**Background**

A specialist maker of small automation equipment sells through dealers to factories that assemble, pack and test light products. These customers want a table-mounted four-axis SCARA robot with its controller built in, since they have no room for a cabinet. Dealers install it and service it on site.

**Goals**

- Reach 700 mm, vertical stroke 300 mm, payload 6 kg including the gripper.
- Load inertia about the tool axis up to 0.1 kg m².
- Tool speed at full reach at least 7 m/s with both arm joints turning; lift 1 m/s; roll 1,800°/s.
- Shoulder swing at least ±115°, elbow ±135°, tool one and a half turns.
- Repeatability ±0.03 mm in the plane and ±0.02 mm in height.
- The tool's mounting face must get at least 50 mm below the robot's own mounting plane, to reach low conveyors.
- Two 6 mm air lines, one 4 mm air line and 12 signal cores to the outer arm; room for a 12 mm line through the tool axis.
- If power fails, the load must not sink and the arm must not run on freely.

**Constraints**

- 1,000 robots a year, middle price: cost matters, but not at the expense of accuracy.
- Single-phase 230 V, 900 W; indoors, 5 to 40 °C, IP20.
- Body without the arm within 200 x 330 mm in plan; nothing higher than 800 mm above the table; mass at most 35 kg, for two people to lift.
- Fixed to the table with M8 bolts and two 6 mm dowels. Grippers fit with four M4 screws on a 36 mm circle.
- Two-channel stop circuit; ISO 10218-1 and IEC 60204-1. At least 24 inputs and 16 outputs, Ethernet and RS-232.
- The maker has turning, milling, sheet-metal, welding and assembly shops, and regular suppliers of castings, forgings, mouldings, extrusions, printed parts, gears, electronics and finishes.

The designer's answer:

**What the loads ask of the joints**

The payload at full reach weighs on the shoulder with 6 x 9.81 x 0.7 = 41 N m. I estimate the outer arm with its drives at 7.5 kg, centred 0.57 m out, which adds 42 N m. With the inner arm's weight and the pull of fast turning I take 110 N m of bending. Gravity does no work on shoulder or elbow, so their motors only accelerate: about 6 kg m² at the shoulder, of which the payload is 6 x 0.7² = 2.9.

Accuracy is harder. An error of 0.03 mm at 700 mm is 9 seconds of arc.

**Finding room for the controller**

Boards laid flat behind the shoulder would make the body too long. The drive boards are 188 mm long; behind an 86 mm shoulder and the arm's swing they end about 385 mm from the front, and 330 is allowed. Under the shoulder they would raise the arm by the 80 mm that the stack needs. The tool would then stop 10 mm below the table instead of 90, and the raised quill would pass 800 mm.

So the body is a C. The pedestal holds the shoulder motor, the 24 V supply and the power board. A hollow neck rises behind the shoulder and carries a tray over it, with drives and control board. The inner arm swings in the gap, 2 mm above the deck and 2 mm below the screw heads under the tray. The neck is a wedge in plan, which lets the arm reach ±130°.

**Shoulder and elbow without play**

A planetary gear with one minute of play would move the tool 0.2 mm. Both joints therefore get strain wave gears with built-in crossed roller bearings, each on a 400 W motor of 1.27 N m.

- Shoulder, 80:1: 1.27 x 80 x 0.75 = 76 N m rated. The gear limits the peak to 178 N m, which reaches 400°/s in about 0.2 s (178 / 6 = 30 rad/s²). The motor then turns at 5,330 rpm of its 6,500.
- Elbow, 50:1: the gear limits it to 33 N m rated and 73 N m peak. At 740°/s the motor turns at 6,170 rpm.

The elbow motor could sit in the pedestal and drive through belts. Its 1.27 kg at the elbow adds only 1.27 x 0.425² = 0.23 kg m², so I put it on its joint and avoid a long elastic belt.

**One shaft that lifts and turns**

A separate lifting screw beside a splined shaft needs a carriage and a second guide in the nose. I choose one hollow 20 mm shaft with both screw and spline grooves, running through two rotary nuts. Its 14 mm bore takes the tool line. Turning the spline nut alone would also screw the shaft up or down, so the lift motor follows the roll.

The lift's 100 W motor gives 0.32 N m. Through 32:48 teeth and a 20 mm lead that is 0.32 x 1.5 x 2π / 0.02 x 0.9, or about 135 N, against 67 N for load and quill. At 1,100 mm/s it runs at 4,950 rpm, which leaves speed for following the roll.

One belt stage on the roll gives about 4:1. Two stages, 18:64 and 20:72, give 12.8:1, and the motor feels a tenth of the load inertia that one stage would pass on. The peak is held to 8 N m for the second belt's sake: 8 / 0.034 = 235 N of pull. An inertia of 0.1 kg m² reaches 1,800°/s in 0.4 s.

The motors stand in line between elbow and quill. Their plates and the idler's holder are slotted, with eyes for a spring scale, so that a dealer can set belt tension by number.

**Cables past two joints**

The motor shafts fill the centres of both gears. Hollow gears would need the motors beside their axes and more belts. A closed corrugated conduit arches from the housing's roof to the elbow instead, on a ball-bearing swivel at each end. It stands 726 mm high. The harness passes loosely through, held by grommets 0.73 m apart. Opposite swings twist it by up to 284°, or 389° a metre, so it must be torsion cable rated for 540° a metre.

**Ends of swing, and lost power**

At the shoulder the arm's flank meets a hard rubber wedge on the neck. Peak torque at a 72 mm lever gives 2.5 kN on about 35 x 48 mm, or 1.5 MPa. At the elbow a steel block meets urethane pads at 73 mm: 1 kN on 21 x 7 mm, or 7 MPa.

Both lift and roll motors have holding brakes. With only the screw nut held, the load would still try to turn the quill with 67 x 0.02 / 2π = 0.21 N m and wind itself down. Weight does not turn shoulder and elbow, so relays short their motors through resistors instead.

**Pieces at a thousand a year**

Base, upper support and both arms are sand castings in A356. The volume does not carry die-casting tools of this size, and welded boxes would need as much machining and more finishing. Each has one core, 1.1° of outside draft, and machining only where other pieces fit or pass close. The inner arm is a channel 100 x 56 mm with 6 mm walls: about 340,000 mm⁴, its lower edge 39 mm from the neutral axis, so 110 N m gives 13 MPa.

The covers are injection moulded in PC-ABS V0, because their curved shapes come out of the tool finished. Panels, sheet brackets and motor plates are laser-cut steel. The deck plate and nut bracket are milled, and the motor flanges turned, each with its aligned seats in one set-up. Paired dowels between pieces sit in a hole and a slot, so scatter in their spacing does no harm.

Motors, gears, ball screw spline, belts, bearings, conduit and connectors are bought.

**Mains, heat and the stop circuit**

Mains passes a fuse, a filter and the power board, and becomes a 325 V link for two drive boards. Four power modules lie on milled pads of the cast tray, which is their heat sink. The braking resistor hangs under the deck plate, which cools it. Two separate cut-offs stop the drives: one takes the gate supply, the other the enable signals.

**Building and servicing**

The supply goes into the base first. The shoulder drive is built on the deck plate and lowered in, and the inner arm is screwed on before the tray hides its screws. The outer arm is finished on the bench. Upper support, panels, harness, roof and cover follow. Belts, lift and roll motors lie under one cover with eight screws. The harness runs through that cover, so it can be lifted aside, but not taken away until the harness is unplugged. The shoulder motor is the bad case: upper support and arm must come off.

**Check against the brief**

- Reach 425 + 275 = 700 mm: met. Stroke: 114 + 186 = 300 mm runs from buffer to buffer and leaves nothing for overrun or scatter, so a usable 300 mm is missed until the lift buffer is made shorter. Payload 6 kg: lift force suffices, with 135 N against 67 N. For the inner arm this isn't shown: the 13 MPa is plain bending, and with the elbow at 90° load and outer arm also twist the open channel with 9.81 x (6 x 0.275 + 7.5 x 0.145) = 27 N m. That twist, the section at the shoulder's bore and fatigue have to be worked out; the quill, the bearings and the other castings are to be tested.
- Load inertia 0.1 kg m²: met, at 80 rad/s².
- Speeds: the axis limits give 8.4 m/s, 1.1 m/s and 2,150°/s. At 8.4 m/s the payload pulls on the quill with 6 x 130 m/s² = 780 N, so the arm must go slower with 6 kg and the quill down. There 7 m/s is missed. The control board caps the speed by load and quill height; its limits have to be worked out before release. Question to the buyer: is 7 m/s with the quill up enough, or is a thicker, dearer quill wanted?
- Swing: ±130°, ±149° and two turns, but not in every combination. With the shoulder beyond 100°, the controller holds the elbow within 140° to the same side, and less with plugs in the upper panel. The brief's 115° and 135° are met together: the arm's nose, rounded to 52 mm about a point 284 mm from the elbow, then stays 425 cos 25° - 284 cos 20° - 52 = 66 mm to the side of the housing's middle, and the panel's sockets end at 55 mm. Their cables must run straight back or down, not out to the side.
- Repeatability: to be tested. At the bottom of the stroke the quill hangs 337 mm out of its nut, and 100 N of side force bends it about 1 mm (FL³/3EI, I = 5,970 mm⁴). Fast moves belong with the quill up.
- Tool face 90 mm below the mounting plane: met.
- Air lines, 12 cores and the 14 mm tool bore: met.
- Power failure: brakes to be tested. The lift brake must hold 0.14 N m. I estimate that the stretched arm runs on for 70°. An unbraked crash at full speed destroys the buffer. ISO 10218-1 wants the loaded arm stopped even then, so before release the shoulder needs a stop that takes ½ x 6 x 7² = 147 J, perhaps at the cost of some swing beyond ±115°. It and the elbow's stop have to be worked out and crash-tested. The model still has the old rubber and urethane stops.
- Body 172 x 296 mm with sockets, height 726 mm, mass 29 kg: met.
- Table bolts, dowels and gripper circle: met, with six 9 mm holes, two reamed 6 mm holes, and four 4.5 mm holes on a 36 mm circle.
- 230 V: met. 900 W: to be tested; the motors add up to 1,000 W but do not all work at full rating together. Losses and the 24 V supply come on top, so a limit on mean power has to be worked out for the control board.
- 24 inputs and 16 outputs: the 62-pole socket has room for them; their circuits, Ethernet and RS-232 are to be tested.
- IP20, 40 °C, the two-channel stop circuit and both safety standards: to be tested. With the present shoulder stop, ISO 10218-1 is missed.
- Price: not costed.

design.py (build123d, millimetres) builds the pieces and their assembly, and ends with product, the parts list, where each made piece names the folder of its shop programs. Its other words: bodies: what moves as one, the first standing still; joins: how the copies of a body hold; joints: a tree, each at 0 in the pose drawn; stops: copies that meet at the end of a range; loops: pins that close a linkage; couples: gears, screws, belts and cables; cables: drawn only; order: each copy with the way it comes from, and how far; show: about six seconds of the product at work; stands: false if it is held, hung or bolted down; mounted: what a wall, door or bench holds; yearly: how many are made in a year; spec: the ratings, loads, sizes and flows of such a product; drives: what moves each axis; tools: tool points with their payload; unit: two parts of one bought reducer or screw. Part 1 of 4:

FILE: design.py
"""Four-axis SCARA robot with its controller built in: 700 mm reach, 300 mm stroke, 6 kg."""

import math
from dataclasses import dataclass
from functools import cache

from build123d import *


def mirrored(points):
    """The points and their images across x = 0."""
    return [(side * x, y) for x, y in points for side in (1, -1)]


def ring_of(radius, count, start=0.0, y=0.0):
    turns = [math.radians(start + 360 * k / count) for k in range(count)]
    return [(radius * math.cos(t), y + radius * math.sin(t)) for t in turns]


def shifted(points, x, y):
    return [(u + x, v + y) for u, v in points]


# ---------------------------------------------------------------- Axes and levels
# J1 stands on the origin and the stretched arm points along -y. Links keep their true heights;
# the outer arm and all that it carries are measured from J2.
ARM1, ARM2 = 425, 275
J1_RANGE, J2_RANGE, J4_RANGE = 130, 149, 360
J3_UP, J3_DOWN = 114, 186
FOOT_T, BASE_TOP, DECK_TOP = 8, 198, 211
ARM1_LOW, ARM1_TOP = 213, 269
TRAY_LOW, TRAY_FLOOR, ROOF_TOP = 274, 281, 460
ARM2_LOW, ARM2_RIM = 271, 337.5
CAST_DRAFT, CAST_FILLET = math.tan(math.radians(1.1)), 3

# ---------------------------------------------------------------- Base
HALF_W, COLUMN_R, BASE_WALL = 86, 64.5, 6
FOOT_FRONT, FOOT_REAR, FOOT_CORNER = -66.5, 182.5, (12, 18)
RELIEF_W, RELIEF_H = 120, 3
TRUNK = [(6, 65, 181), (30, 66.4, 181), (54, 68.3, 181), (78, 71, 181), (102, 74.2, 181), (126, 77.8, 181), (138, 79.7, 181), (150, 81.6, 181.6),
         (162, 83.6, 185.6), (174, 85.3, 192), (186, HALF_W, 195.7), (BASE_TOP, HALF_W, 196)]  # height, half width, rear face
COLUMN_FLARE = [(COLUMN_R, 136), (66.3, 149), (71.5, 161), (93, 195)]
CHEEK = [(24, -10), (23, 43), (18, 78), (5, 121), (-13, 152), (-31, 170), (-54, 183.5), (-92, 196)]  # y, z
NECK_REAR, REAR_CORNER = TRUNK[-1][2], 10
BOLT_X, BOLT_Y, DOWEL_Y = 75, (-7, 127, 144), 14
BOLT_SEATS, SEAT_Z = [(-18, 3), (116, 154)], 6.5  # level steps for the bolt heads in the foot's draft
BASE_FLOOR, BASE_CEILING = 9, 181
MOUTH = [(66, 100), (58, 108), (58, 166, 10)]  # the opening in the top, behind its round front
BASE_PANEL, BASE_PANEL_Y, PANEL_LAP = (52, 24, 140), 178, 11  # half width, from, to
DECK_REAR, DECK_GAP, DECK_SCREW_R = 96, 0.4, 77  # the neck's foot is milled where it faces the deck

# ---------------------------------------------------------------- Neck and control housing
NECK_FLAT, NECK_FRONT, NECK_SIDE, NECK_BLEND = 26, 98, 157, 5
HOUSING_FRONT, HOUSING_CORNER, HOUSING_WAIST = -86, (83, -68), 60
HOUSING_LEAN = math.tan(math.radians(0.6))  # the cover's draft
SEAM = [(-64, 300), (-33, 300.5), (-2, 304.5), (28, 317), (58, 334), (90, 351), (122, 366), (152, 375), (205, 376)]
SEAM_GAP, TRAY_WALL, COVER_WALL = 0.8, 6.5, 3
ROOF = [(20, ROOF_TOP), (115, 446), (205, 401)]  # one arc behind the flat
ROOF_NOSE_R, ROOF_EDGE_R = 15, 4
UPPER_PANEL, UPPER_PANEL_Y = (68, 281, 369), 192.5  # half width, from, to
NECK_SOLE, EAR_X, EAR_Z, EAR_Y = 209, 50, 385, 190.6
CONDUIT_Y = -25

# ---------------------------------------------------------------- Inner arm
SHOULDER_R, ELBOW_R, BEAM_HALF = 62, 58, 50
SHOULDER_BLEND, ELBOW_BLEND = 70, 14
ARM_WALL, ARM_RIB, ARM_BAYS = 6, 5, (-97, -185, -274, -362)
ARM_POCKET = (38, -87, -65)  # half width, from, to; it stays over the deck
BELLY_SUNK, BELLY_HALF, BELLY_ENDS = 4, 46.5, (-91, -ARM1 + 53)

# ---------------------------------------------------------------- Outer arm and green cover
RIM_REAR_R, RIM_HALF, RIM_SIDE_R, RIM_NOSE_R, RIM_NOSE_Y = 65, 67.5, 500, 52, -284
FRAME_INSET, FRAME_WALL, REGISTER_Z = 3, 4.5, 328  # the rim is milled all round where the cover's skirt goes over it
BELLY = [(70, 279.5), (-345, 283)]  # y, z of the underside
ELBOW_BOSS_R, KEEL_HALF, KEEL = 56, 26, [(-40, ARM2_LOW), (-88, ARM2_LOW), (-212, 283)]  # under the outer arm
NOSE_PAD, NOSE_PAD_Z = (18, -252, -212), 274  # half width, from, to
NOSE_LOW, NOSE_R = 241, 21.5
NOSE_FLARE = [(NOSE_R + 0.4, 254), (26.5, 264.5), (38, 273.5)]
SKIRT_LOW, LEDGE_Z, SHELL_INSET, SHELL_WALL, SKIRT_WALL = 329, 340, 3.5, 2.5, 2
SHELL_DRAFT = math.tan(math.radians(1.5))
HOOD = [(75, 456.5), (-30, 456), (-100, 454.5), (-150, 450.5), (-183, 444.5), (-207, 437.5), (-236, 425), (-260, 411), (-285, 393), (-305, 377), (-345, 341)]
PLINTH_TOP, PLINTH_HALF, PLINTH_FRONT, PLINTH_REAR_R, PLINTH_BLEND = 462, 53, -98, 57, 1.5
WINDOW_HALF, WINDOW_FRONT = 42.5, -88
LAMP_Y, LAMP_LOBE_R = -112, 14
FLUTES, FLUTE_SHAPES = [(59, -24), (56.5, -226)], [(3.7, 0.011), (5, 0.018)]  # places; radius and draft
FLUTE_BLEND = 2  # inside the cover, where a flute meets the wall
SLEEVE_TOP, SLEEVE_STEP, SLEEVE_NECK_D, SLEEVE_BORE, SLEEVE_D = 451, 440, 44, 40, 52  # the stop collar and its screw pass through the bore, with room for the moulding's scatter

# ---------------------------------------------------------------- Quill and conduit
QUILL_D, QUILL_BORE, LEAD = 20, 14, 20
TOOL_Z, QUILL_TOP = 96, 611
HELIX_FROM, HELIX_TURNS = 200, 20
SPLINE_ANGLES, SPLINE_END = (76, 104, 256, 284), 566
CONDUIT_D, CONDUIT_BORE, CONDUIT_Z, CONDUIT_RIBS = 44, 38.5, 504, 84
CONDUIT_R = (ARM1 + CONDUIT_Y) / 2
COLLAR_D, COLLAR_T, COLLAR_Z, COLLAR_TURN = 35, 9, 600.5, -50
TOOL_D, TOOL_T, TOOL_HUB_D, TOOL_H, TOOL_FLOOR, TOOL_TURN = 45, 10, 34, 31, 3, -135
TOOL_FLUTE_D, TOOL_FLUTE_R, TOOL_SLIT, TOOL_SLIT_Z, TOOL_CHORD = 8, 18, 2, 16, (1.5, -80)  # chord: distance and bearing of the cross slit
COLLAR_CLAMP, TOOL_CLAMP, COLLAR_SLIT, SLIT_SAW = (3, 13, 6), (4, 13.2, 4.5), 1, 50  # a clamp screw: thread, distance from the axis, seat
DOG_Z, DOG_D, DOG_LONG = 23, 4, 3  # the point of a set screw stands in the quill's wall, and keeps the tool's zero in a crash
SWIVEL_D, SWIVEL_T, SWIVEL_LIP, SWIVEL_HEAD, SWIVEL_TAIL = 83, 9.5, 62, 60, 6
SWIVEL_BEARING, SWIVEL_SCREWS, SWIVEL_WAY = (50, 65, 7), ring_of(37, 4, 45), 63  # 6810; the way clears the circlip's lugs
CLIP_GROOVE, CLIP_LUG, FITTING_THREAD = (47, 2.15), 6.9, (40, 1.5)  # DIN 471 for 50 mm; M40 x 1.5
FITTING_D, FITTING_H, FITTING_BORE = 53.5, 52, 33
HARNESS_PLATE_D, HARNESS_HOLE, HARNESS_DROP = 82, 36, 6  # a fixed plate under each swivel holds the harness

# ---------------------------------------------------------------- Stock and fits
SHEET, PLATE, MOTOR_PLATE, BOARD_T = 1.9, 3.04, 4.76, 1.6
PITCH = {3: 0.5, 4: 0.7, 5: 0.8, 6: 1.0}
CLEAR = {3: 3.4, 4: 4.5, 5: 5.5, 6: 6.6, 8: 9}
SLIP, PRESS, LEAD_IN = 0.03, 0.02, 0.5  # off the diameter of a spigot; off that of a press seat; chamfer of seats and spigots
DOWEL_D, DOWEL_DEEP, DOWEL_TRAVEL = 5, 6, 1  # of two dowels, one stands in a reamed hole and the other in a slot that points at it


# ---------------------------------------------------------------- J1 and J2 drives
@dataclass(frozen=True)
class Gear:
    """A hat-type strain wave gear with its crossed roller bearing; lengths run from the circular spline's mounting face."""
    ratio: int
    spline_d: float
    spline_t: float
    flex_d: float
    race_d: float
    outer_d: float
    length: float
    screw: int
    spline_circle: float
    outer_circle: float


@dataclass(frozen=True)
class Motor:
    """A flanged AC servo motor (IEC 60072 style face); the shaft stands on +z."""
    frame: float
    flange_t: float
    length: float
    encoder: float
    pilot: float
    circle: float
    screw: int
    shaft_d: float
    shaft: float


GEAR25 = Gear(80, 85, 12, 63, 88, 110, 37, 4, 76, 102)
GEAR20 = Gear(50, 70, 10, 51, 72, 90, 32, 3, 62, 84)
MOTOR60 = Motor(60, 8, 80, 22, 50, 70, 5, 14, 30)
MOTOR40 = Motor(40, 5, 84, 18, 30, 46, 4, 8, 25)  # braked; without a brake on J4 too, the load would wind the quill down through the held screw nut
MOTOR_SEAL = (50, 1.5)  # bore and cord of the O-ring round a large motor's pilot, which keeps the grease in
J1_MOTOR_TURN = -30  # its plugs look past the control supply
HAT_T, WASHER_D, WASHER_T, WASHER_CIRCLE = 3.5, 30, 3, 22
J1_GEAR_Z, J1_MOTOR_Z, J1_RIM = 213, 194, (124, 190, BASE_TOP)  # rim: diameter, from, to
J2_GEAR_Z, J2_MOTOR_Z, J2_RIM = 270, 290, (97, 283, 290)
J1_SPIGOT, J2_SPIGOT, GEAR_LIP, J1_MOTOR_RECESS, J2_BOSS_TOP = 96, 78, 3, 84, 287
J1_SEAT, J2_SEAT = J1_GEAR_Z + GEAR25.length, J2_GEAR_Z - GEAR20.length

# End stops, just past the range. J1: the arm's flank meets a hard rubber wedge on the neck's front. J2: a steel block on the inner arm meets a urethane pad on the outer arm's keel
STOP_PAST = 0.5
J1_BUFFER_NOSE, J1_BUFFER_HALF, J1_BUFFER_Z = 7, 37, (217, 265)  # half widths of its nose and its wings
BUFFER_SCREWS, BUFFER_SLEEVE, SLEEVE_FLANGE = [(0, 229), (0, 253)], (8, 5.3, 9), (11, 1)  # two screws in flanged steel sleeves take the wedge's shear
J2_STOP_R, STOP_BLOCK, STOP_CORNER, STOP_Z, STOP_SPAN, STOP_BOSS_Z = 73, (14, 28), 3.5, (266, 278), 7.5, 249
J2_PAD, J2_PAD_SEAT = (24, 16, 10), (57, 90)  # length, thickness and height; the radii between which its seat is milled

# ---------------------------------------------------------------- J3 and J4 drives
BELT_PITCH, BELT_LINE, BELT_BACK = 3, 0.38, 1.2  # 3GT
GROOVE_DEEP, GROOVE_R, TIP_R = 1.14, 0.9, 0.25  # the round groove of 3GT pulley stock
J3_TEETH, J4_FIRST, J4_SECOND = (32, 48), (18, 64), (20, 72)
J3_BELT, J4_FIRST_BELT, J4_SECOND_BELT = (390, 9, 325.8), (339, 9, 299.8), (324, 12, 310.5)  # length, width, lower edge


def centres(teeth, belt):
    """The distance between two pulleys that a stock belt joins."""
    small, large = (z * BELT_PITCH / math.pi for z in teeth)
    free = belt[0] - math.pi * (small + large) / 2
    return (free + math.sqrt(free**2 - 2 * (large - small) ** 2)) / 4


J3_Y = -ARM2 + centres(J3_TEETH, J3_BELT)
IDLER_Y = -ARM2 + centres(J4_SECOND, J4_SECOND_BELT)
J4_Y = IDLER_Y + centres(J4_FIRST, J4_FIRST_BELT)
NUT_BODY, NUT_FLANGE, NUT_FLANGE_T, NUT_RING, NUT_CIRCLE, NUT_FACE_CIRCLE = 56, 72, 6, 22, 64, 31
SPLINE_SEAT, SPLINE_FACE, SPLINE_LENGTH, SPLINE_HUB, SPLINE_NOSE = 296, 310, 63, 42, 35
SCREW_SEAT, SCREW_FACE, SCREW_LENGTH, SCREW_HUB, SCREW_PILOT = 349, 337.5, 48, 40, 25
NUT_BRACKET = [(37, -309.5, 6), (52, -243, 8), (30, -233, 10)]
NUT_BRACKET_TOP, NUT_BRACKET_FRONT, NUT_RECESS = 361, -316, 75
WHEEL72_H, WHEEL72_WEB, WHEEL72_RECESS, WHEEL72_SKIRT, WHEEL48_H, WHEEL_BORE = 14, 7, 54, 2, 12, 21.5
BUSH = (6, 4.3, 8)  # a hollow dowel round an M4 screw
# The idler's two pulleys are pressed on their shaft over a key, and turn between two 608 bearings. The lower bearing locates the shaft;
# the upper one slides in the cap, under a wave washer that preloads both. The cap stands on a pillar inside the belts' loops.
IDLER_PAD, IDLER_BEARING, IDLER_BEARING_Z, IDLER_COLLAR = 289, (8, 22, 7), (291, 325), 12
HOLDER_TOP, IDLER_TOP = (z + IDLER_BEARING[2] for z in IDLER_BEARING_Z)
HOLDER_PLAN, HOLDER_SLOTS = [(14, -45, 3), (45, -30, 4), (45, 16, 4)], [(38, 8), (38, -22)]
PILLAR, CAP_Z, CAP_SCREWS = (14, -45, -33), (IDLER_BEARING_Z[1], 336), mirrored([(8, -39)])  # pillar: half width, from, to
WAVE_WASHER, WAVES, WAVE_ROOM = (17, 21.8, 0.25, 1.8), 3, 1.2  # bore, outside, strip and free height; its fitted height
CAP_BORE, CAP_FLOOR = IDLER_BEARING[1] + 0.02, IDLER_TOP + WAVE_ROOM
WHEEL64_Z, KEY, KEY_LONG, KEY_FLOOR, KEY_TOP = (299, 309), 3, 22, 2.2, 5.4  # 3 x 3 keys on 8 mm shafts
FLANGE_T, PULLEY_HUB = 1, 7  # of the catalogue pulleys
J4_PLATE_Z, J4_PLATE, J4_SLOTS = 311.5, (42, 24), (35, 14)
J3_PLATE_Z, J3_PLATE, J3_SLOTS = ARM2_RIM, (57, 26), (50, 18)
# A spring scale in a slide's eyes tensions its belt: the idler first (240 N), then the J4 motor (70 N) and the J3 motor (65 N).
SLOT_TRAVEL, PULL_EYE, MOTOR_EYES, HOLDER_EYES = 4, 5, mirrored([(28, 0)]), mirrored([(38, -7)])

# ---------------------------------------------------------------- The arm's interface plate
ARM_PLATE_Z, ARM_PLATE_HALF, ARM_PLATE_REAR, ARM_PLATE_EAR = PLINTH_TOP - SHELL_WALL, 44, 52, (49.5, -83, -95)
ARM_LEGS, ARM_FOOT, ARM_LIP, LEG_TOP, LEG_SCREW_Z = (-75, -36), 59.2, 24, 452, 445
BUTTON_AT, SOCKET_AT, AIR6_AT, AIR4_AT = (29, -44.5), (9, -57), [(9, -79), (31, -78)], (31, -60.5)
TIE_AT, TIE = [(-11, -66.5), (-11, -77.5)], (-5, -24, 11, 26)  # from x, to x, half length, drop
HOOD_TOP_SCREWS = mirrored([(45.5, -91.5), (24, 41)])

# ---------------------------------------------------------------- Controller and supply
# The power modules lie in thermal paste on milled pads of the tray, whose casting is their heat sink.
PAD_TOP, PAD_HALF, PAD_LONG, BOSS_D, STANDOFF = 287, 8, 47, 8, 10
DRIVE_AT, DRIVE_SIZE, DRIVE_TAIL, DRIVE_HOLES = mirrored([(30, 21)]), (58, 180), 8, mirrored([(24.5, -85), (24.5, 79)])  # the tail lengthens it to the rear
MODULE_Y, MODULE_SIZE, MODULE_SCREWS = (-24, 42), (22, 44.4, 5.4), [(-0.85, 19.7), (-0.85, -19.7)]  # SDIP-25L
CONTROL_AT, CONTROL_SIZE, CONTROL_HOLES, CONTROL_POST = (0, 65), (146, 146), mirrored([(66, -60), (66, 60)]), 80
ROOF_POSTS, ROOF_POST_D, ROOF_PLATE_Z = mirrored([(67, -42), (67, -16)]), 10, ROOF_TOP - 2 * PLATE
ROOF_PLATE = [(32, -64, 8), (74, -48, 6), (74, -8, 6), (32, 16, 8)]
CHASSIS, CHASSIS_WALL, CHASSIS_TOP = [(22, -49, 8), (45, -28, 8), (45, 162, 4)], (40, 140), 150
CHASSIS_Z, CLINCH_D = BASE_FLOOR + SHEET, 4.2
POWER_AT, POWER_SIZE, POWER_HOLES = (5, 91), (96, 104), [(x, y) for y in (-47, 47) for x in (34, -43.5)]
BRAKE_AT, BRAKE_SIZE, BRAKE_HOLES = (0, 14), (96, 40), mirrored([(39, -15.5), (39, 15.5)])
CHASSIS_STANDOFFS = shifted(POWER_HOLES, *POWER_AT) + shifted(BRAKE_HOLES, *BRAKE_AT)
FILTER_AT, RESISTOR_AT, EAR_SPAN, FILTER_H, TERMINAL_H, RESISTOR_H = (0, -26), (0, 78), 72, 30, 8, 16  # the resistor hangs under the deck plate, which cools it
# Each protective conductor has a terminal of its own: a lug, or one way of an earth bar.
EARTH_AT, DECK_EARTH, ARM_EARTH, PANEL_EARTH, LUG_TAIL = (-39, 152), (52, 78), (55.5, -95), (-31, 88), 12  # base, deck plate, outer arm; x, z on the base panel
BASE_BAR, TRAY_BAR, EARTH_BAR, BAR_SPAN, BAR_EAR = (0, 154), (68, 66), (42, 14, 16), 54, 2.5
BAR_WAYS = [(6.5 * (k - 2.5), y) for k in range(6) for y in (-3.5, 3.5)]
SUPPLY_AT, SUPPLY_SIZE, SUPPLY_SCREWS = (95, 107), (30, 99, 82), [(67.5, 107), (122.5, 107)]  # y, z
MAINS_AT, SAFETY_AT, FUSE_AT, STATUS_AT, BATTERY_AT = (-19, 55), (19, 55), (-10, 88), (22, 90), (0, 116)  # x, z on the base panel
IO_AT, SERIAL_AT, ETHERNET_AT = (-17, 348), (39, 348), [(-41, 322), (-11, 322)]  # x, z on the upper panel
USER_AT, UPPER_AIR6, UPPER_AIR4, UPPER_EARTH = (17, 327), [(44, 327), (44, 303)], (20, 303), (-26, 299)
DRIVE_Z, CONTROL_Z, POWER_Z = PAD_TOP + STANDOFF, TRAY_FLOOR + CONTROL_POST, BASE_FLOOR + STANDOFF
DRIVE_PLUGS = {"motor a": (23, MODULE_Y[0]), "motor b": (23, MODULE_Y[1]), "encoder a": (-23.5, MODULE_Y[0] + 1), "encoder b": (-23.5, MODULE_Y[1] + 1),
               "link": (3, 83), "bus": (1, -86), "enable": (-24, 94.5)}
CONTROL_PLUGS = {"io": (-20, 65), "serial": (43, 65), "ethernet a": (-64, 8), "ethernet b": (-64, -24), "supply": (64, 14), "power": (64, 1), "battery": (64, -12), "status": (64, -24), "safety": (66, -42),
                 "bus a": (38, -68), "bus b": (-38, -68), "enable a": (55, -68), "enable b": (-55, -68), "brake": (-14, -68), "lamp": (0, -68), "button": (14, -68)}
POWER_PLUGS = {"mains": (-26, -46), "link a": (41.5, 12), "link b": (41.5, 31.5), "resistor": (6, 45.5), "thermal": (-30, 46), "control": (-30, 38), "coils": (-41, 30)}
BRAKE_PLUGS = {"motor a": (-22, -9), "motor b": (22, 9), "coils": (0, 0)}
DSUB = {"io": (63.5, 55), "serial": (25, 17)}  # IEC 60807-3 screw spacing and shell width: sizes C and E


# ================================================================ Holes
@dataclass(frozen=True)
class Holes:
    """Like holes in a face that looks along `up` and lies at `face`; places are the other two coordinates, in their order."""
    at: list
    up: str
    face: float
    d: float
    depth: float
    tap: bool = False
    ream: bool = False
    through: bool = False
    sink: tuple = (0, 0)  # a counterbore's diameter and depth

    @property
    def drill(self):
        return self.d - PITCH[self.d] if self.tap else self.d

    @property
    def drilled(self):
        return self.depth + (3 * PITCH[self.d] if self.tap and not self.through else 1 if self.ream and not self.through else 0)

    def places(self, sunk=0.0):
        """Each hole's mouth, `sunk` below the face, with z pointing out of it."""
        way = 1 if self.up[0] == "+" else -1
        level = self.face - way * sunk
        if self.up[1] == "Z":
            return [Pos(u, v, level) * Rot(X=90 - 90 * way) for u, v in self.at]
        if self.up[1] == "X":
            return [Pos(level, u, v) * Rot(Y=90 * way) for u, v in self.at]
        return [Pos(u, level, v) * Rot(X=-90 * way) for u, v in self.at]

    def seats(self):
        return self.places(self.sink[1])


def tapped(at, up, face, m, depth, through=False):
    return Holes(at, up, face, m, depth, tap=True, through=through)


def passing(at, up, face, m, depth, sunk=0):
    return Holes(at, up, face, CLEAR[m], depth, through=True, sink=({3: 6, 4: 7.5, 5: 9.5, 6: 11}[m], sunk) if sunk else (0, 0))


def reamed(at, up, face, d, depth, through=False):
    return Holes(at, up, face, d, depth, ream=True, through=through)


DECK_SCREWS = passing(mirrored([(DECK_SCREW_R, 83), (DECK_SCREW_R, 0), (62.5, -45)]), "+Z", DECK_TOP, 6, DECK_TOP - BASE_TOP, 6.6)
NECK_SCREWS = passing(mirrored([(68, 165), (30, 175)]), "-Z", BASE_TOP, 6, NECK_SOLE - BASE_TOP)
DECK_DOWELS, NECK_DOWELS = mirrored([(DECK_SCREW_R, 42)]), mirrored([(74, 118)])
CHASSIS_SCREWS = [(39, 152)]
UNIT_SCREWS, RESISTOR_SCREWS = (shifted(mirrored([(EAR_SPAN / 2, 0)]), *at) for at in (FILTER_AT, RESISTOR_AT))
BAR_SCREWS = mirrored([(BAR_SPAN / 2, 0)])
FLOOR_SCREWS = [*CHASSIS_SCREWS, *UNIT_SCREWS, *shifted(BAR_SCREWS, *BASE_BAR), EARTH_AT]
MODULES = [(x, y + v) for x, y in DRIVE_AT for v in MODULE_Y]
STOP_SCREWS = passing([(0, way * STOP_SPAN) for way in (1, -1)], "+Z", STOP_Z[1], 5, STOP_Z[1] - STOP_Z[0], 5.4)
J1_RIM_SCREWS = passing(ring_of(55, 6), "-Z", J1_RIM[1], 5, J1_RIM[2] - J1_RIM[1])
J2_RIM_SCREWS = passing(ring_of(43.5, 8, 22.5), "+Z", J2_RIM[2], 4, J2_RIM[2] - J2_RIM[1])
J1_SPLINE_SCREWS = passing(ring_of(GEAR25.spline_circle / 2, 12), "-Z", J1_MOTOR_Z, 4, J1_GEAR_Z - J1_MOTOR_Z, 5)
J2_SPLINE_SCREWS = passing(ring_of(GEAR20.spline_circle / 2, 12), "+Z", J2_MOTOR_Z, 3, J2_MOTOR_Z - J2_GEAR_Z, 9)
J1_OUTPUT_SCREWS = passing(ring_of(GEAR25.outer_circle / 2, 12), "+Z", ARM1_TOP, 4, ARM1_TOP - J1_SEAT, 4.5)
J2_OUTPUT_SCREWS = passing(ring_of(GEAR20.outer_circle / 2, 12, y=-ARM1), "-Z", ARM1_LOW + BELLY_SUNK, 3, J2_SEAT - ARM1_LOW - BELLY_SUNK, 10)
MOTOR60_SCREWS, MOTOR40_SCREWS = ring_of(MOTOR60.circle / 2, 4, 45), ring_of(MOTOR40.circle / 2, 2, 135)
BELLY_SCREWS = [*mirrored([(40, y) for y in ARM_BAYS]), (0, -ARM1 - 49)]
NUT_SCREWS, NUT_FACE_SCREWS = ring_of(NUT_CIRCLE / 2, 6), ring_of(NUT_FACE_CIRCLE / 2, 6)
NUT_POSTS = passing(mirrored([(32, -305), (44, -250)]), "+Z", NUT_BRACKET_TOP, 4, NUT_BRACKET_TOP - ARM2_RIM, 6.5)
NUT_BUSHES = NUT_POSTS.at[2:]  # hollow dowels keep the two nuts in line
J3_POSTS = mirrored([(J3_SLOTS[0], J3_Y + way * J3_SLOTS[1]) for way in (1, -1)])
J4_POSTS = mirrored([(J4_SLOTS[0], J4_Y + way * J4_SLOTS[1]) for way in (1, -1)])
ARM_PLATE_POSTS, IDLER_POSTS = mirrored([(55, -43), (55, -68)]), shifted(mirrored(HOLDER_SLOTS), 0, IDLER_Y)
WASHER_SCREWS = ring_of(WASHER_CIRCLE / 2, 3, 60)
TOOLING_HOLES = passing([(0, -78), (0, -222)], "-Z", ARM2_LOW, 6, 17)  # they hold the casting on its fixture, and drain it
NOSE_NOTCHES = Holes(ring_of(27, 4, y=-ARM2), "-Z", NOSE_LOW, 6, 268 - NOSE_LOW, sink=(6, 268 - NOSE_LOW))


def panel_screws(size):
    half, low, high = size
    return mirrored([(half - PANEL_LAP / 2, z) for z in (low + PANEL_LAP / 2, (low + high) / 2, high - PANEL_LAP / 2)])


BASE_HOLES = dict(
    bolts=passing(mirrored([(BOLT_X, y) for y in BOLT_Y]), "-Z", 0, 8, FOOT_T),
    foot_dowels=reamed(mirrored([(BOLT_X, DOWEL_Y)]), "-Z", 0, 6, FOOT_T + 0.4, through=True),
    tooling=passing(mirrored([(50, 0), (52, 150)]), "-Z", 0, 6, BASE_FLOOR),  # they hold the casting on its fixture, and drain it
    chassis=tapped(FLOOR_SCREWS, "-Z", RELIEF_H, 4, BASE_FLOOR - RELIEF_H, through=True),
    top=tapped(DECK_SCREWS.at + NECK_SCREWS.at, "+Z", BASE_TOP, 6, 11),
    dowels=reamed(DECK_DOWELS + NECK_DOWELS, "+Z", BASE_TOP, DOWEL_D - PRESS, 7),
    panel=tapped(panel_screws(BASE_PANEL), "+Y", BASE_PANEL_Y, 4, 10, through=True),
)
DECK_HOLES = dict(
    screws=DECK_SCREWS,
    flange=tapped(J1_RIM_SCREWS.at, "-Z", BASE_TOP, 5, DECK_TOP - BASE_TOP, through=True),
    dowel=reamed(DECK_DOWELS[:1], "-Z", BASE_TOP, DOWEL_D, DOWEL_DEEP),
    resistor_and_earth=tapped([*RESISTOR_SCREWS, DECK_EARTH], "-Z", BASE_TOP, 4, 8),
)
SUPPORT_HOLES = dict(
    screws=NECK_SCREWS,
    dowel=reamed(NECK_DOWELS[:1], "-Z", BASE_TOP, DOWEL_D, DOWEL_DEEP),
    boards=tapped([p for at in DRIVE_AT for p in shifted(DRIVE_HOLES, *at)], "+Z", PAD_TOP, 3, 8),
    modules=tapped([p for at in MODULES for p in shifted(MODULE_SCREWS, *at)], "+Z", PAD_TOP, 3, 8),
    posts=tapped(shifted(CONTROL_HOLES, *CONTROL_AT) + shifted([(y, x) for x, y in BAR_SCREWS], *TRAY_BAR), "+Z", TRAY_FLOOR, 4, 8.5, through=True),
    buffer=tapped(BUFFER_SCREWS, "-Y", NECK_FRONT, 5, TRAY_WALL, through=True),
    roof=passing(ROOF_POSTS, "-Z", TRAY_LOW + 1, 4, TRAY_FLOOR - TRAY_LOW - 1),
    panel=tapped(panel_screws(UPPER_PANEL), "+Y", UPPER_PANEL_Y, 4, 10, through=True),
    ears=tapped(mirrored([(EAR_X, EAR_Z)]), "+Y", EAR_Y, 4, EAR_Y - UPPER_PANEL_Y + 10, through=True),
)
ARM_HOLES = dict(
    shoulder=J1_OUTPUT_SCREWS,
    elbow=J2_OUTPUT_SCREWS,
    belly=tapped(BELLY_SCREWS, "-Z", ARM1_LOW + BELLY_SUNK, 3, 6),
    stop=tapped(shifted(STOP_SCREWS.at, 0, J2_STOP_R - ARM1), "+Z", STOP_Z[0], 5, 11),
)
FRAME_HOLES = dict(
    flange=tapped(J2_RIM_SCREWS.at, "+Z", J2_RIM[1], 4, 8),
    rim=tapped([*J3_POSTS, *ARM_PLATE_POSTS, ARM_EARTH], "+Z", ARM2_RIM, 4, 10),
    bracket=tapped(NUT_POSTS.at, "+Z", ARM2_RIM, 4, 15),
    bushes=reamed(NUT_BUSHES, "+Z", ARM2_RIM, BUSH[0] - PRESS, BUSH[2] / 2),
    hood=tapped(mirrored(FLUTES), "+Z", ARM2_RIM, 3, 7),
    motor=tapped(J4_POSTS, "+Z", J4_PLATE_Z, 4, 9),
    idler=tapped(IDLER_POSTS, "+Z", IDLER_PAD, 4, 9, through=True),
    nut=tapped(shifted(NUT_SCREWS, 0, -ARM2), "+Z", SPLINE_SEAT, 4, 9),
)
J1_FLANGE_HOLES = dict(rim=J1_RIM_SCREWS, spline=J1_SPLINE_SCREWS, motor=tapped(ring_of(MOTOR60.circle / 2, 4, 45 + J1_MOTOR_TURN), "-Z", J1_MOTOR_Z, 5, 11))
J2_FLANGE_HOLES = dict(rim=J2_RIM_SCREWS, spline=J2_SPLINE_SCREWS, motor=tapped(MOTOR60_SCREWS, "+Z", J2_MOTOR_Z, 5, 11))
WASHER_HOLES = dict(hub=passing(WASHER_SCREWS, "+Z", WASHER_T, 3, WASHER_T))
NUT_BRACKET_HOLES = dict(posts=NUT_POSTS, bush=reamed(NUT_BUSHES[:1], "-Z", ARM2_RIM, BUSH[0], BUSH[2] / 2),
                         nut=tapped(shifted(NUT_SCREWS, 0, -ARM2), "-Z", SCREW_SEAT, 4, NUT_BRACKET_TOP - SCREW_SEAT, through=True))
HOLDER_HOLES = dict(bushes=reamed(CAP_SCREWS, "+Z", CAP_Z[0], BUSH[0] - PRESS, BUSH[2] / 2), cap=tapped(CAP_SCREWS, "+Z", CAP_Z[0], 4, 17))
CAP_HOLES = dict(bush=reamed(CAP_SCREWS[:1], "-Z", CAP_Z[0], BUSH[0], BUSH[2] / 2), screws=passing(CAP_SCREWS, "-Z", CAP_Z[0], 4, CAP_Z[1] - CAP_Z[0]))
WHEEL72_HOLES = dict(nut=passing(NUT_FACE_SCREWS, "+Z", WHEEL72_WEB, 4, WHEEL72_WEB))
WHEEL48_HOLES = dict(nut=passing(NUT_FACE_SCREWS, "+Z", WHEEL48_H, 4, WHEEL48_H, 4.5))
REAR_FLANGE_HOLES = dict(screws=passing(SWIVEL_SCREWS, "+Z", SWIVEL_T, 3, SWIVEL_T, 3.5))
FRONT_FLANGE_HOLES = dict(screws=tapped(SWIVEL_SCREWS, "-Z", 0, 3, 6))
TOOL_HOLES = dict(tool=Holes(ring_of(TOOL_FLUTE_R, 4, 45), "+Z", TOOL_H, CLEAR[4], TOOL_H, through=True, sink=(TOOL_FLUTE_D, TOOL_H - TOOL_T)))
DOG_HOLE = tapped([(0, DOG_Z)], "-X", -TOOL_HUB_D / 2, 6, (TOOL_HUB_D - QUILL_D) / 2, through=True)
ROOF_POST_HOLES = dict(top=tapped([(0, 0)], "+Z", ROOF_PLATE_Z - TRAY_FLOOR, 4, 10), foot=tapped([(0, 0)], "-Z", 0, 4, 10))


def clamp_holes(z, outside, m, radius, seat):
    """The screw across a slit that lies along +x: its head sinks into the -y side."""
    reach = outside / 2
    return dict(head=passing([(radius, z)], "-Y", -reach, m, reach - 1, reach - seat), thread=tapped([(radius, z)], "-Y", 0, m, round(math.sqrt(reach**2 - (radius - m / 2) ** 2)), through=True))


COLLAR_HOLES, TOOL_CLAMP_HOLES = clamp_holes(COLLAR_T / 2, COLLAR_D, *COLLAR_CLAMP), clamp_holes(TOOL_H - 6.5, TOOL_HUB_D, *TOOL_CLAMP)


# ================================================================ Features
def figure(*parts):
    """A face through corners (x, y), or (x, y, radius) if rounded; a list of three points is an arc, a longer one a spline."""
    edges, runs = [], [[Vector(*p[:2]) for p in (part if isinstance(part, list) else [part])] for part in parts]
    for run, following in zip(runs, runs[1:] + runs[:1]):
        if len(run) > 1:
            edges.append(Edge.make_three_point_arc(*run) if len(run) == 3 else Edge.make_spline(run))
        if (run[-1] - following[0]).length > 1e-6:
            edges.append(Edge.make_line(run[-1], following[0]))
    face = Face(Wire(edges))
    for x, y, radius in (p for p in parts if isinstance(p, tuple) and len(p) == 3):
        face = face.fillet_2d(radius, [face.vertices().sort_by_distance((x, y, 0))[0]])
    return face if face.normal_at().Z > 0 else -face


def panel(half, y0, y1, radius=0):
    """A rectangle centred on x = 0."""
    return figure(*[(x, y, radius) if radius else (x, y) for x, y in ((-half, y0), (half, y0), (half, y1), (-half, y1))])


def disc(d, x=0, y=0):
    return Face(Wire.make_circle(d / 2, Plane((x, y, 0))))


def slab(face, z0, z1, mode=Mode.ADD):
    """Extrudes a face of the plan from z0 to z1."""
    return extrude(Pos(Z=z0) * face, z1 - z0, dir=(0, 0, 1), mode=mode)


def turned(face, x=0, y=0, mode=Mode.ADD):
    """Revolves a half section (radius, z) about the upright at x, y."""
    return revolve(Pos(x, y) * (Plane.XZ * face), Axis((x, y, 0), (0, 0, 1)), mode=mode)


def drafted(plan, z0, z1, slope, inset=0.0):
    """A solid on plan(inset) at z0, whose walls lean in by slope on their way to z1."""
    return Solid.make_loft([Pos(Z=z) * plan(inset + slope * abs(z - z0)).outer_wire() for z in (z0, z1)], ruled=True)


def across(face, half=100):
    """A side view (y, z) drawn out along x."""
    return Solid.extrude(Plane.YZ.offset(-half) * face, (2 * half, 0, 0))


def parted(view, half=100):
    """A side view(inset) drawn out along x, with draft both ways from the parting at x = 0."""
    return Solid.make_loft([Plane.YZ.offset(x) * view(abs(x) * CAST_DRAFT).outer_wire() for x in (-half, 0, half)], ruled=True)


def post(x, y, d, z0, z1, slope=0.03):
    """A cast boss, d across at z1 and wider at its root z0."""
    root = d / 2 + slope * abs(z1 - z0)
    return Solid.make_cone(root, d / 2, abs(z1 - z0), Plane((x, y, z0), z_dir=(0, 0, z1 - z0)))


def buttress(x, y, d, z0, z1, bearing):
    """A post that is tied to the wall on that bearing."""
    place = Pos(x, y) * Rot(Z=bearing - 90)
    return drafted(lambda inset: place * slot(0, 10, d - 2 * inset, 20), z1, z0, -0.022)


def edges_at(part, test):
    return [e for e in part.edges() if all(test(e.position_at(t)) for t in (0, 0.5, 1))]


def level_edges(part, *levels):
    return [e for z in levels for e in edges_at(part, lambda p: abs(p.Z - z) < 0.01)]


def symmetric(*right):
    """A face from the corners of its right half."""
    return figure(*right, *[(-p[0], *p[1:]) for p in right[::-1] if p[0]])


def section(*corners):
    """A half section of a turned piece from (diameter, z) corners; a third number chamfers that corner."""
    points, out = [Vector(p[0] / 2, p[1]) for p in corners], []
    for k, (p, corner) in enumerate(zip(points, corners)):
        ends = (points[k - 1], points[(k + 1) % len(points)]) if len(corner) > 2 else ()
        out += [p + (q - p).normalized() * corner[2] for q in ends] or [p]
    return figure(*[(p.X, p.Y) for p in out])


def tube(outside, bore, z0, z1, x=0, y=0, mode=Mode.ADD):
    return turned(section((bore, z0), (outside, z0), (outside, z1), (bore, z1)), x, y, mode)


def seal_gland(size):
    """Outer diameter and depth of the face groove that squeezes an O-ring (bore, cord) by a fifth."""
    bore, cord = size
    return bore + 2.7 * cord, 0.8 * cord


def seal_groove(size, z, way):
    outside, deep = seal_gland(size)
    tube(outside, size[0], *sorted((z, z + way * deep)), mode=Mode.SUBTRACT)


def polygon(flats, sides=6, turn=0):
    return figure(*ring_of(flats / 2 / math.cos(math.pi / sides), sides, turn))


def slot(x, y, d, travel):
    """A slot along y."""
    r, t = d / 2, travel / 2
    return figure([(x + r, y + t), (x, y + t + r), (x - r, y + t)], [(x - r, y - t), (x, y - t - r), (x + r, y - t)])


def dowel_slot(pair, d=DOWEL_D):
    """The slot for the second dowel of a pair that lies along x."""
    return Pos(*pair[1]) * Rot(Z=90) * slot(0, 0, d, DOWEL_TRAVEL)


def folded(path, t, radius):
    """The section of a sheet, t thick, whose middle follows the path round square bends of that inside radius."""
    points, sides = [Vector(*p) for p in path], ([], [])
    ways = [(b - a).normalized() for a, b in zip(points, points[1:])]
    for k, p in enumerate(points):
        before, after = ways[max(k - 1, 0)], ways[min(k, len(ways) - 1)]
        left, turn = Vector(0, 0, 1).cross(before + after) * (t / 2 if before.dot(after) < 0.5 else t / 4), before.cross(after).Z
        for side, way in zip(sides, (1, -1)):
            q = p + left * way
            side.append((q.X, q.Y, radius + t * (turn * way < 0)) if abs(turn) > 0.5 else (q.X, q.Y))
    return figure(*sides[0], *sides[1][::-1])


def drill(*groups):
    """Cuts holes; a blind one ends in the drill's point."""
    for h in groups:
        (head, sunk), end = h.sink, -h.drilled - h.through
        corners = [(0, 0), (head, 0), (head, -sunk), (h.d, -sunk)] if sunk else [(0, 0), (h.d, 0)]
        if sunk >= h.depth:
            corners = [*corners[:3], (0, -sunk)]
        elif h.through:
            corners += [(h.d, end), (0, end)]
        else:
            corners += [(h.d, -h.depth), (h.drill, -h.depth)] * h.tap + [(h.drill, end), (0, end - h.drill * 0.3)]
        tool = Solid.revolve(Plane.XZ * section(*corners), 360, Axis.Z)
        add([place * tool for place in h.places()], mode=Mode.SUBTRACT)


def pierce(faces, z0, z1):
    add([Solid.extrude(Pos(Z=z0) * face, (0, 0, z1 - z0)) for face in faces], mode=Mode.SUBTRACT)


def rear_pocket(size, y0, y1, inset=0.0, mode=Mode.SUBTRACT):
    """A panel's outline, less inset, between two depths of a rear wall."""
    half, low, high = size
    return extrude(Plane.XZ.offset(-y0) * panel(half - inset, low + inset, high - inset, 6), y1 - y0, dir=(0, 1, 0), mode=mode)


# ================================================================ Outer shapes of the links
def trunk_plan(half, rear, corner):
    sink = half * CAST_DRAFT
    return figure([(-half, 0), (0, -half), (half, 0)], (half, rear - sink, corner), (0, rear), (-half, rear - sink, corner))


@cache
def trunk(wall=0.0):
    """Column and trunk; with a wall, the room inside them."""
    flare = [(r - wall, z + wall * 0.4) for r, z in COLUMN_FLARE]
    r = flare[0][0]

    def cheek(inset):
        arc = [(y + inset + wall * 0.8, z + inset + wall * 0.6) for y, z in CHEEK]
        return figure(arc, (-120, arc[-1][1]), (-120, arc[0][1]))

    with BuildPart() as scoop:
        add(parted(cheek))
        turned(figure((0, -20), (r, -20), flare[:3], flare[3], (flare[3][0], 230), (0, 230)), mode=Mode.SUBTRACT)
        slab(panel(r, 0, 60), -20, 120, Mode.SUBTRACT)
    with BuildPart() as body:
        add(Solid.make_loft([Pos(Z=z) * trunk_plan(half - wall, rear - wall, REAR_CORNER - wall).outer_wire() for z, half, rear in TRUNK]))
        add(scoop, mode=Mode.SUBTRACT)
    return body.part


def foot_plan():
    sink = HALF_W * CAST_DRAFT
    return symmetric((0, FOOT_FRONT), (HALF_W, FOOT_FRONT + sink, FOOT_CORNER[0]), (HALF_W, FOOT_REAR - sink, FOOT_CORNER[1]), (0, FOOT_REAR))


@cache
def base_skin():
    sink = HALF_W * CAST_DRAFT
    with BuildPart() as body:
        slab(foot_plan(), -1, 2 * FOOT_T)
        crown = symmetric((2 * HALF_W, 0), (2 * HALF_W, FOOT_T - sink), (0, FOOT_T + sink))
        extrude(Plane.XZ * crown, 200, both=True, mode=Mode.INTERSECT)
        add(trunk())
    return body.part


def rear_corners(inset):
    sink, r = HALF_W * CAST_DRAFT, REAR_CORNER - min(inset, 7)
    return (HALF_W - inset, NECK_REAR - sink - inset, r), (0, NECK_REAR - inset), (inset - HALF_W, NECK_REAR - sink - inset, r)


def housing_plan(inset=0.0):
    (x, y), side = HOUSING_CORNER, HALF_W - inset
    x, y = x - inset, y + inset * 1.1
    face = figure([(-x, y), (0, HOUSING_FRONT + inset), (x, y)], (side, HOUSING_WAIST, 1500), *rear_corners(inset), (-side, HOUSING_WAIST, 1500))
    return face.fillet_2d(max(6 - inset, 1.5), face.vertices().sort_by(Axis.Y)[:2])


def throat_plan(wall=0.0):
    front, out = NECK_FRONT + wall, HALF_W + 10
    return symmetric((out, -100), (out, NECK_SIDE + 10 + wall * 1.4), (NECK_FLAT - wall * 0.4, front + NECK_FLAT * CAST_DRAFT, 20), (0, front))


@cache
def throat(wall=0.0):
    """The gap of the C. The neck behind it is a wedge, which the inner arm clears at the ends of its swing."""
    sink = 0 if wall else HALF_W * CAST_DRAFT
    low, high = (150, TRAY_FLOOR) if wall else (DECK_TOP - 0.6, TRAY_LOW)
    with BuildPart() as gap:
        slab(throat_plan(wall), 140, 300)
        view = symmetric((0, low + sink), (2 * HALF_W, low - sink), (2 * HALF_W, high + sink), (0, high - sink))
        extrude(Plane.XZ * view, 200, both=True, mode=Mode.INTERSECT)
        if not wall:
            fillet(edges_at(gap.part, lambda p: p.Z < DECK_TOP + 5 and p.Y > NECK_FRONT - 1), NECK_BLEND)
    return gap.part


def pedestal(wall=0.0, z0=BASE_TOP, z1=ROOF_TOP + 5):
    """Neck and housing in one outline, upright below the tray and leaning in above it."""
    return Solid.make_loft([Pos(Z=z) * housing_plan(wall + HOUSING_LEAN * max(z - TRAY_LOW, 0)).outer_wire() for z in (z0, TRAY_LOW, z1)], ruled=True)


def under_seam(drop=0.0):
    seam = [(y + drop, z - drop) for y, z in SEAM]
    return across(figure(seam, (seam[-1][0], 150), (seam[0][0] - 9, 150)))

def brow(wall):
    """What the large radius between roof and front takes off."""
    sag, r = HOUSING_CORNER[1] - HOUSING_FRONT, ROOF_NOSE_R - wall
    front = (HOUSING_CORNER[0] ** 2 + sag**2) / (2 * sag)
    hub = Vector(front - (ROOF_TOP - TRAY_LOW) * HOUSING_LEAN - ROOF_NOSE_R + 1, ROOF_TOP - ROOF_NOSE_R + 0.6)
    arc = [(hub.X + r * math.cos(t), hub.Y + r * math.sin(t)) for t in (0, math.pi / 4, math.pi / 2)]
    section = figure(arc, (hub.X, ROOF_TOP + 9), (front + 9, ROOF_TOP + 9), (front + 9, hub.Y))
    centre = (0, HOUSING_FRONT + front, 0)
    return Solid.revolve(Pos(*centre) * Rot(Z=-130) * (Plane.XZ * section), 80, Axis(centre, (0, 0, 1)))


@cache
def housing(wall=0.0):
    """The control housing as a whole; with a wall, the room under the cover."""
    roof = [(y - wall * k * 0.22, z - wall * (1 - k * 0.05)) for k, (y, z) in enumerate(ROOF)]
    with BuildPart() as body:
        add(drafted(housing_plan, TRAY_LOW - 10, ROOF_TOP + 5, HOUSING_LEAN, wall - 10 * HOUSING_LEAN))
        add(across(figure((-100, ROOF_TOP - wall), roof, (roof[-1][0], TRAY_LOW - wall - 3), (-100, TRAY_LOW - wall - 3))), mode=Mode.INTERSECT)
        fillet([e for e in edges_at(body.part, lambda p: p.Z > ROOF[-1][1] - wall - 5) if abs(e.center().X) > 1 or abs(e.center().Y - roof[0][0]) > 1], ROOF_EDGE_R - wall * 0.9)
        add(brow(wall), mode=Mode.SUBTRACT)
    return body.part


def arm_plan(inset=0.0):
    """Two barrels, blended into the beam."""
    right, half = [], BEAM_HALF - inset
    for centre, way, radius, blend in ((0, -1, SHOULDER_R - inset, SHOULDER_BLEND + inset), (-ARM1, 1, ELBOW_R - inset, ELBOW_BLEND + inset)):
        hub = Vector(half + blend, centre + way * math.sqrt((radius + blend) ** 2 - (half + blend) ** 2))
        touch, flat = Vector(0, centre) + (hub - Vector(0, centre)) * (radius / (radius + blend)), Vector(half, hub.Y)
        arc = [tuple(p)[:2] for p in (touch, hub + ((touch + flat) / 2 - hub).normalized() * blend, flat)]
        right.append(arc[::-way])
    left = [[(-x, y) for x, y in arc[::-1]] for arc in right[::-1]]
    return figure(*right, [right[1][2], (0, -ARM1 - ELBOW_R + inset), left[0][0]], *left, [left[1][2], (0, SHOULDER_R - inset), right[0][0]])


def rim_plan(inset=0.0):
    """The outer arm from above: round at the elbow, widest in the middle, drawn in to the nose."""
    rear, side, nose = RIM_REAR_R - inset, RIM_SIDE_R - inset, RIM_NOSE_R - inset
    turn = math.acos((RIM_SIDE_R - RIM_HALF) / (RIM_SIDE_R - RIM_NOSE_R))
    hub = Vector(RIM_HALF - RIM_SIDE_R, RIM_NOSE_Y + (RIM_SIDE_R - RIM_NOSE_R) * math.sin(turn))
    lean = math.atan2(hub.Y, hub.X) + math.acos((RIM_REAR_R - RIM_SIDE_R) / hub.length)
    arc = [(hub.X + side * math.cos(t), hub.Y + side * math.sin(t)) for t in (lean, (lean - turn) / 2, -turn)]
    x, y = rear * math.cos(lean), rear * math.sin(lean)
    other = [(-u, v) for u, v in arc[::-1]]
    return figure([(-x, y), (0, rear), (x, y)], arc, [arc[2], (0, RIM_NOSE_Y - nose), other[0]], other)


def above(line):
    """What lies over a line of the side view."""
    return across(figure(*line, (line[-1][0], 400), (line[0][0], 400)))


@cache
def frame_skin(stock=0.0):
    """The outer arm as cast; stock is what its rim gets for milling, on top and all round."""
    top, (half, near, far) = BELLY[1][1] + 1, NOSE_PAD
    with BuildPart() as keel:
        add(drafted(lambda inset: panel(KEEL_HALF - inset, KEEL[-1][0], KEEL[0][0]), top, ARM2_LOW - 1, 0.03))
        add(above(KEEL), mode=Mode.INTERSECT)
    with BuildPart() as body:
        add(drafted(rim_plan, ARM2_RIM + stock, ARM2_LOW - 5, CAST_DRAFT, FRAME_INSET - 0.3 - stock * CAST_DRAFT))
        add(above(BELLY), mode=Mode.INTERSECT)
        fillet(edges_at(body.part, lambda p: p.Z < 290), 1.5)
        if stock:
            add(drafted(rim_plan, ARM2_RIM + stock, REGISTER_Z + 0.5, CAST_DRAFT, FRAME_INSET - stock - 0.2))
        add([post(0, 0, 2 * ELBOW_BOSS_R, top, ARM2_LOW), keel.part, drafted(lambda inset: panel(half + inset, near, far + inset, 6), NOSE_PAD_Z, top, 0.05)])
        turned(figure((0, NOSE_LOW), (NOSE_R, NOSE_LOW, 1.5), NOSE_FLARE, (NOSE_FLARE[2][0] + 4, 284), (0, 284)), y=-ARM2)
    return body.part


def plinth_plan(inset=0.0):
    half, rear, front, lobe = PLINTH_HALF - inset, PLINTH_REAR_R - inset, PLINTH_FRONT + inset, LAMP_LOBE_R - inset
    y, blend = rear - half, 7 + inset
    return figure([(-half, y), (0, rear), (half, y)], (half, front, 8 - inset), (lobe, front, blend), [(lobe, LAMP_Y), (0, LAMP_Y - lobe), (-lobe, LAMP_Y)],
                  (-lobe, front, blend), (-half, front, 8 - inset))


def flute(x, y, radius, draft, wall=0.0):
    """The way down to a cover screw: a groove that opens outward and upward; with a wall, its back, down through the ledge."""
    def plan(inset):
        r, side = radius - inset, math.copysign(1, x)
        u, v = r * math.sin(math.radians(42)), r * math.cos(math.radians(42))
        return figure([(x - side * u, y - v), (x - side * r, y), (x - side * u, y + v)], (x + side * (20 - u), y + v + 18), (x + side * (20 - u), y - v - 18))
    return drafted(plan, LEDGE_Z - 3 * wall, PLINTH_TOP + 5, -draft, (2 * draft - 1) * wall)


@cache
def hood(wall=0.0):
    """The green cover as a whole; with a wall, the room under it."""
    slopes = [math.atan2(b[1] - a[1], a[0] - b[0]) for a, b in zip([HOOD[0], *HOOD], [*HOOD[1:], HOOD[-1]])]
    roof = [(y - wall * math.sin(t), z - wall * math.cos(t)) for (y, z), t in zip(HOOD, slopes)]
    neck, foot = (SLEEVE_BORE if wall else SLEEVE_NECK_D) / 2, SLEEVE_D / 2 - wall
    flutes = [flute(side * x, y, *shape, wall) for (x, y), shape in zip(FLUTES, FLUTE_SHAPES) for side in (1, -1)]
    with BuildPart() as body:
        add(drafted(rim_plan, LEDGE_Z - 5, PLINTH_TOP, SHELL_DRAFT, SHELL_INSET + wall - 5 * SHELL_DRAFT))
        if wall:
            add(flutes, mode=Mode.SUBTRACT)
            fillet([e for e in body.edges() if e.bounding_box().size.Z > 50 and any(7 < abs(e.center().Y - y) < 20 for _, y in FLUTES)], FLUTE_BLEND)
        add(across(figure(roof, (roof[-1][0], SKIRT_LOW), (roof[0][0], SKIRT_LOW))), mode=Mode.INTERSECT)
        fillet(edges_at(body.part, lambda p: p.Z > LEDGE_Z), 1 if wall else 2)
        turned(figure((0, 360), (foot + 2, 360), (foot, SLEEVE_STEP - wall, 1.5), (neck + 0.2, SLEEVE_STEP - wall), (neck, SLEEVE_TOP + wall), (0, SLEEVE_TOP + wall)), y=-ARM2)
        fillet(edges_at(body.part, lambda p: foot < math.hypot(p.X, p.Y + ARM2) < foot + 1.9 and p.Z < SLEEVE_STEP - 6), 4 + wall)
        add(drafted(plinth_plan, 445, PLINTH_TOP - wall, 0.05, wall - 0.8))
        if not wall:
            fillet(edges_at(body.part, lambda p: 446 < p.Z < PLINTH_TOP - 1 and p.Y > LAMP_Y - 20 and plinth_plan(-1).distance_to((p.X, p.Y, 0)) < 0.01), PLINTH_BLEND)
        fillet(level_edges(body.part, PLINTH_TOP - wall), 0.7 if wall else 2)
        add(drafted(rim_plan, SKIRT_LOW - wall, LEDGE_Z - wall, 0.01, SKIRT_WALL if wall else 0))
        if not wall:
            fillet(edges_at(body.part, lambda p: abs(p.Z - LEDGE_Z) < 0.01 and rim_plan(1).distance_to((p.X, p.Y, 0)) > 0.1), 1)
            add(flutes, mode=Mode.SUBTRACT)
    return body.part


# ================================================================ Castings
@cache
def base_room():
    """What the core leaves open: the trunk under its top flange, the mouth, and the rear window in its thickened frame."""
    with BuildPart() as room:
        add(trunk(BASE_WALL))
        slab(panel(100, -100, 210), BASE_FLOOR, BASE_CEILING, Mode.INTERSECT)
        fillet(level_edges(room.part, BASE_FLOOR, BASE_CEILING), CAST_FILLET)
        rear_pocket(BASE_PANEL, BASE_PANEL_Y - 10, 200, -3)
        r = MOUTH[0][0]
        slab(figure([(-r, 0), (0, -r), (r, 0)], *MOUTH, *[(-p[0], *p[1:]) for p in MOUTH[::-1]]), BASE_CEILING - 2, BASE_TOP + 25)
        rear_pocket(BASE_PANEL, 160, 215, PANEL_LAP, Mode.ADD)
        rear_pocket(BASE_PANEL, BASE_PANEL_Y, 215, -1.2, Mode.ADD)
    return room.part


def bolt_seats():
    return [Pos(X=side * (BOLT_X + 4)) * panel(12, *span, 4) for span in BOLT_SEATS for side in (1, -1)]


def make_base():
    with BuildPart() as base:
        add(base_skin())
        add(base_room(), mode=Mode.SUBTRACT)
        slab(panel(RELIEF_W / 2, -100, 200), -1, RELIEF_H, Mode.SUBTRACT)
        pierce(bolt_seats(), SEAT_Z, FOOT_T + 2)
        drill(*BASE_HOLES.values())
    return base.part


def deck_plan():
    rear = DECK_REAR - DECK_GAP
    return figure([(-HALF_W, 0), (0, -HALF_W), (HALF_W, 0)], (HALF_W, rear), (-HALF_W, rear))


def make_deck_plate():
    with BuildPart() as deck:
        slab(deck_plan(), BASE_TOP, DECK_TOP)
        turned(section((0, BASE_TOP), (J1_SPIGOT + 1, BASE_TOP), (J1_SPIGOT, BASE_TOP + LEAD_IN), (J1_SPIGOT, DECK_TOP), (0, DECK_TOP)), mode=Mode.SUBTRACT)
        drill(*DECK_HOLES.values())
        slab(dowel_slot(DECK_DOWELS), BASE_TOP, BASE_TOP + DOWEL_DEEP, Mode.SUBTRACT)
    return deck.part


@cache
def support_room(stock=0.0):
    """What the core leaves open: neck and tray, the cable way through the sole, and the rear window in its thickened frame; stock is what the tray's pads get for facing."""
    with BuildPart() as room:
        add(pedestal(TRAY_WALL, NECK_SOLE))
        slab(panel(HOUSING_CORNER[0] - TRAY_WALL - 1, -100, -40), TRAY_FLOOR, 400)
        add(throat(TRAY_WALL), mode=Mode.SUBTRACT)
        fillet(level_edges(room.part, NECK_SOLE), CAST_FILLET)
        rear_pocket(UPPER_PANEL, UPPER_PANEL_Y - 10, 210, -1)
        slab(symmetric((24, 112, 8), (52, 140, 8), (52, 164, 8)), BASE_TOP - 25, NECK_SOLE + 1)
        rear_pocket(UPPER_PANEL, 170, 225, PANEL_LAP, Mode.ADD)
        pierce([Pos(*at) * panel(PAD_HALF, -PAD_LONG / 2, PAD_LONG / 2, 3) for at in MODULES] + round_holes(SUPPORT_HOLES["boards"].at, BOSS_D), TRAY_FLOOR - 1, PAD_TOP + stock)
    return room.part


def ears():
    """Two lugs that rise inside the cover's rear wall."""
    lug = figure((-8, UPPER_PANEL[2] - 2), (8, UPPER_PANEL[2] - 2), [(8, EAR_Z), (0, EAR_Z + 8), (-8, EAR_Z)])
    return [Solid.extrude(Pos(side * EAR_X, UPPER_PANEL_Y - 10) * (Plane.XZ * lug), (0, EAR_Y - UPPER_PANEL_Y + 10, 0)) for side in (1, -1)]


@cache
def support_skin(stock=0.0):
    """Stock is what the neck's foot gets, with draft, where it faces the deck plate."""
    front, out = DECK_REAR - stock, HALF_W + 10
    with BuildPart() as body:
        add(pedestal())
        add(under_seam(SEAM_GAP), mode=Mode.INTERSECT)
        with BuildPart(mode=Mode.ADD):
            slab(housing_plan(COVER_WALL + 1.2), TRAY_LOW - 3, TRAY_FLOOR)
            slab(panel(100, -100, -50), TRAY_LOW - 3, TRAY_FLOOR, Mode.INTERSECT)
        slab(panel(60, -70, -50), TRAY_FLOOR - 1, PAD_TOP + 5)  # for the drive boards' front bosses
        add(throat(), mode=Mode.SUBTRACT)
        slab(symmetric((out, -out), (out, front + out * CAST_DRAFT), (0, front)) if stock else panel(out, -out, front), BASE_TOP - 1, DECK_TOP + 10, Mode.SUBTRACT)
    return body.part


def make_upper_support():
    with BuildPart() as support:
        add(support_skin())
        add(support_room(), mode=Mode.SUBTRACT)
        add(ears())
        rear_pocket(UPPER_PANEL, UPPER_PANEL_Y, 210, -0.5)
        pierce([disc(9, *at) for at in ROOF_POSTS], TRAY_LOW - 5, TRAY_LOW + 1)
        drill(*SUPPORT_HOLES.values())
        slab(dowel_slot(NECK_DOWELS), BASE_TOP, BASE_TOP + DOWEL_DEEP, Mode.SUBTRACT)
    return support.part


def arm_pocket(plan):
    with BuildPart() as pocket:
        add(drafted(plan, ARM1_LOW - 4, ARM1_TOP - ARM_WALL, 0.03, -0.5))
        fillet(pocket.edges().group_by(Axis.Z)[-1], 3)
    return pocket.part


def arm_bay(y0, y1):
    """One of the pockets between the ribs, with a boss in each corner."""
    def plan(inset):
        half, near, far, boss = BEAM_HALF - ARM_WALL - inset, y0 - ARM_RIB / 2 - inset, y1 + ARM_RIB / 2 + inset, 9
        return symmetric((half - boss - 3, far, 4), (half, far + boss + 3, 4), (half, near - boss - 3, 4), (half - boss - 3, near, 4))

    return arm_pocket(plan)
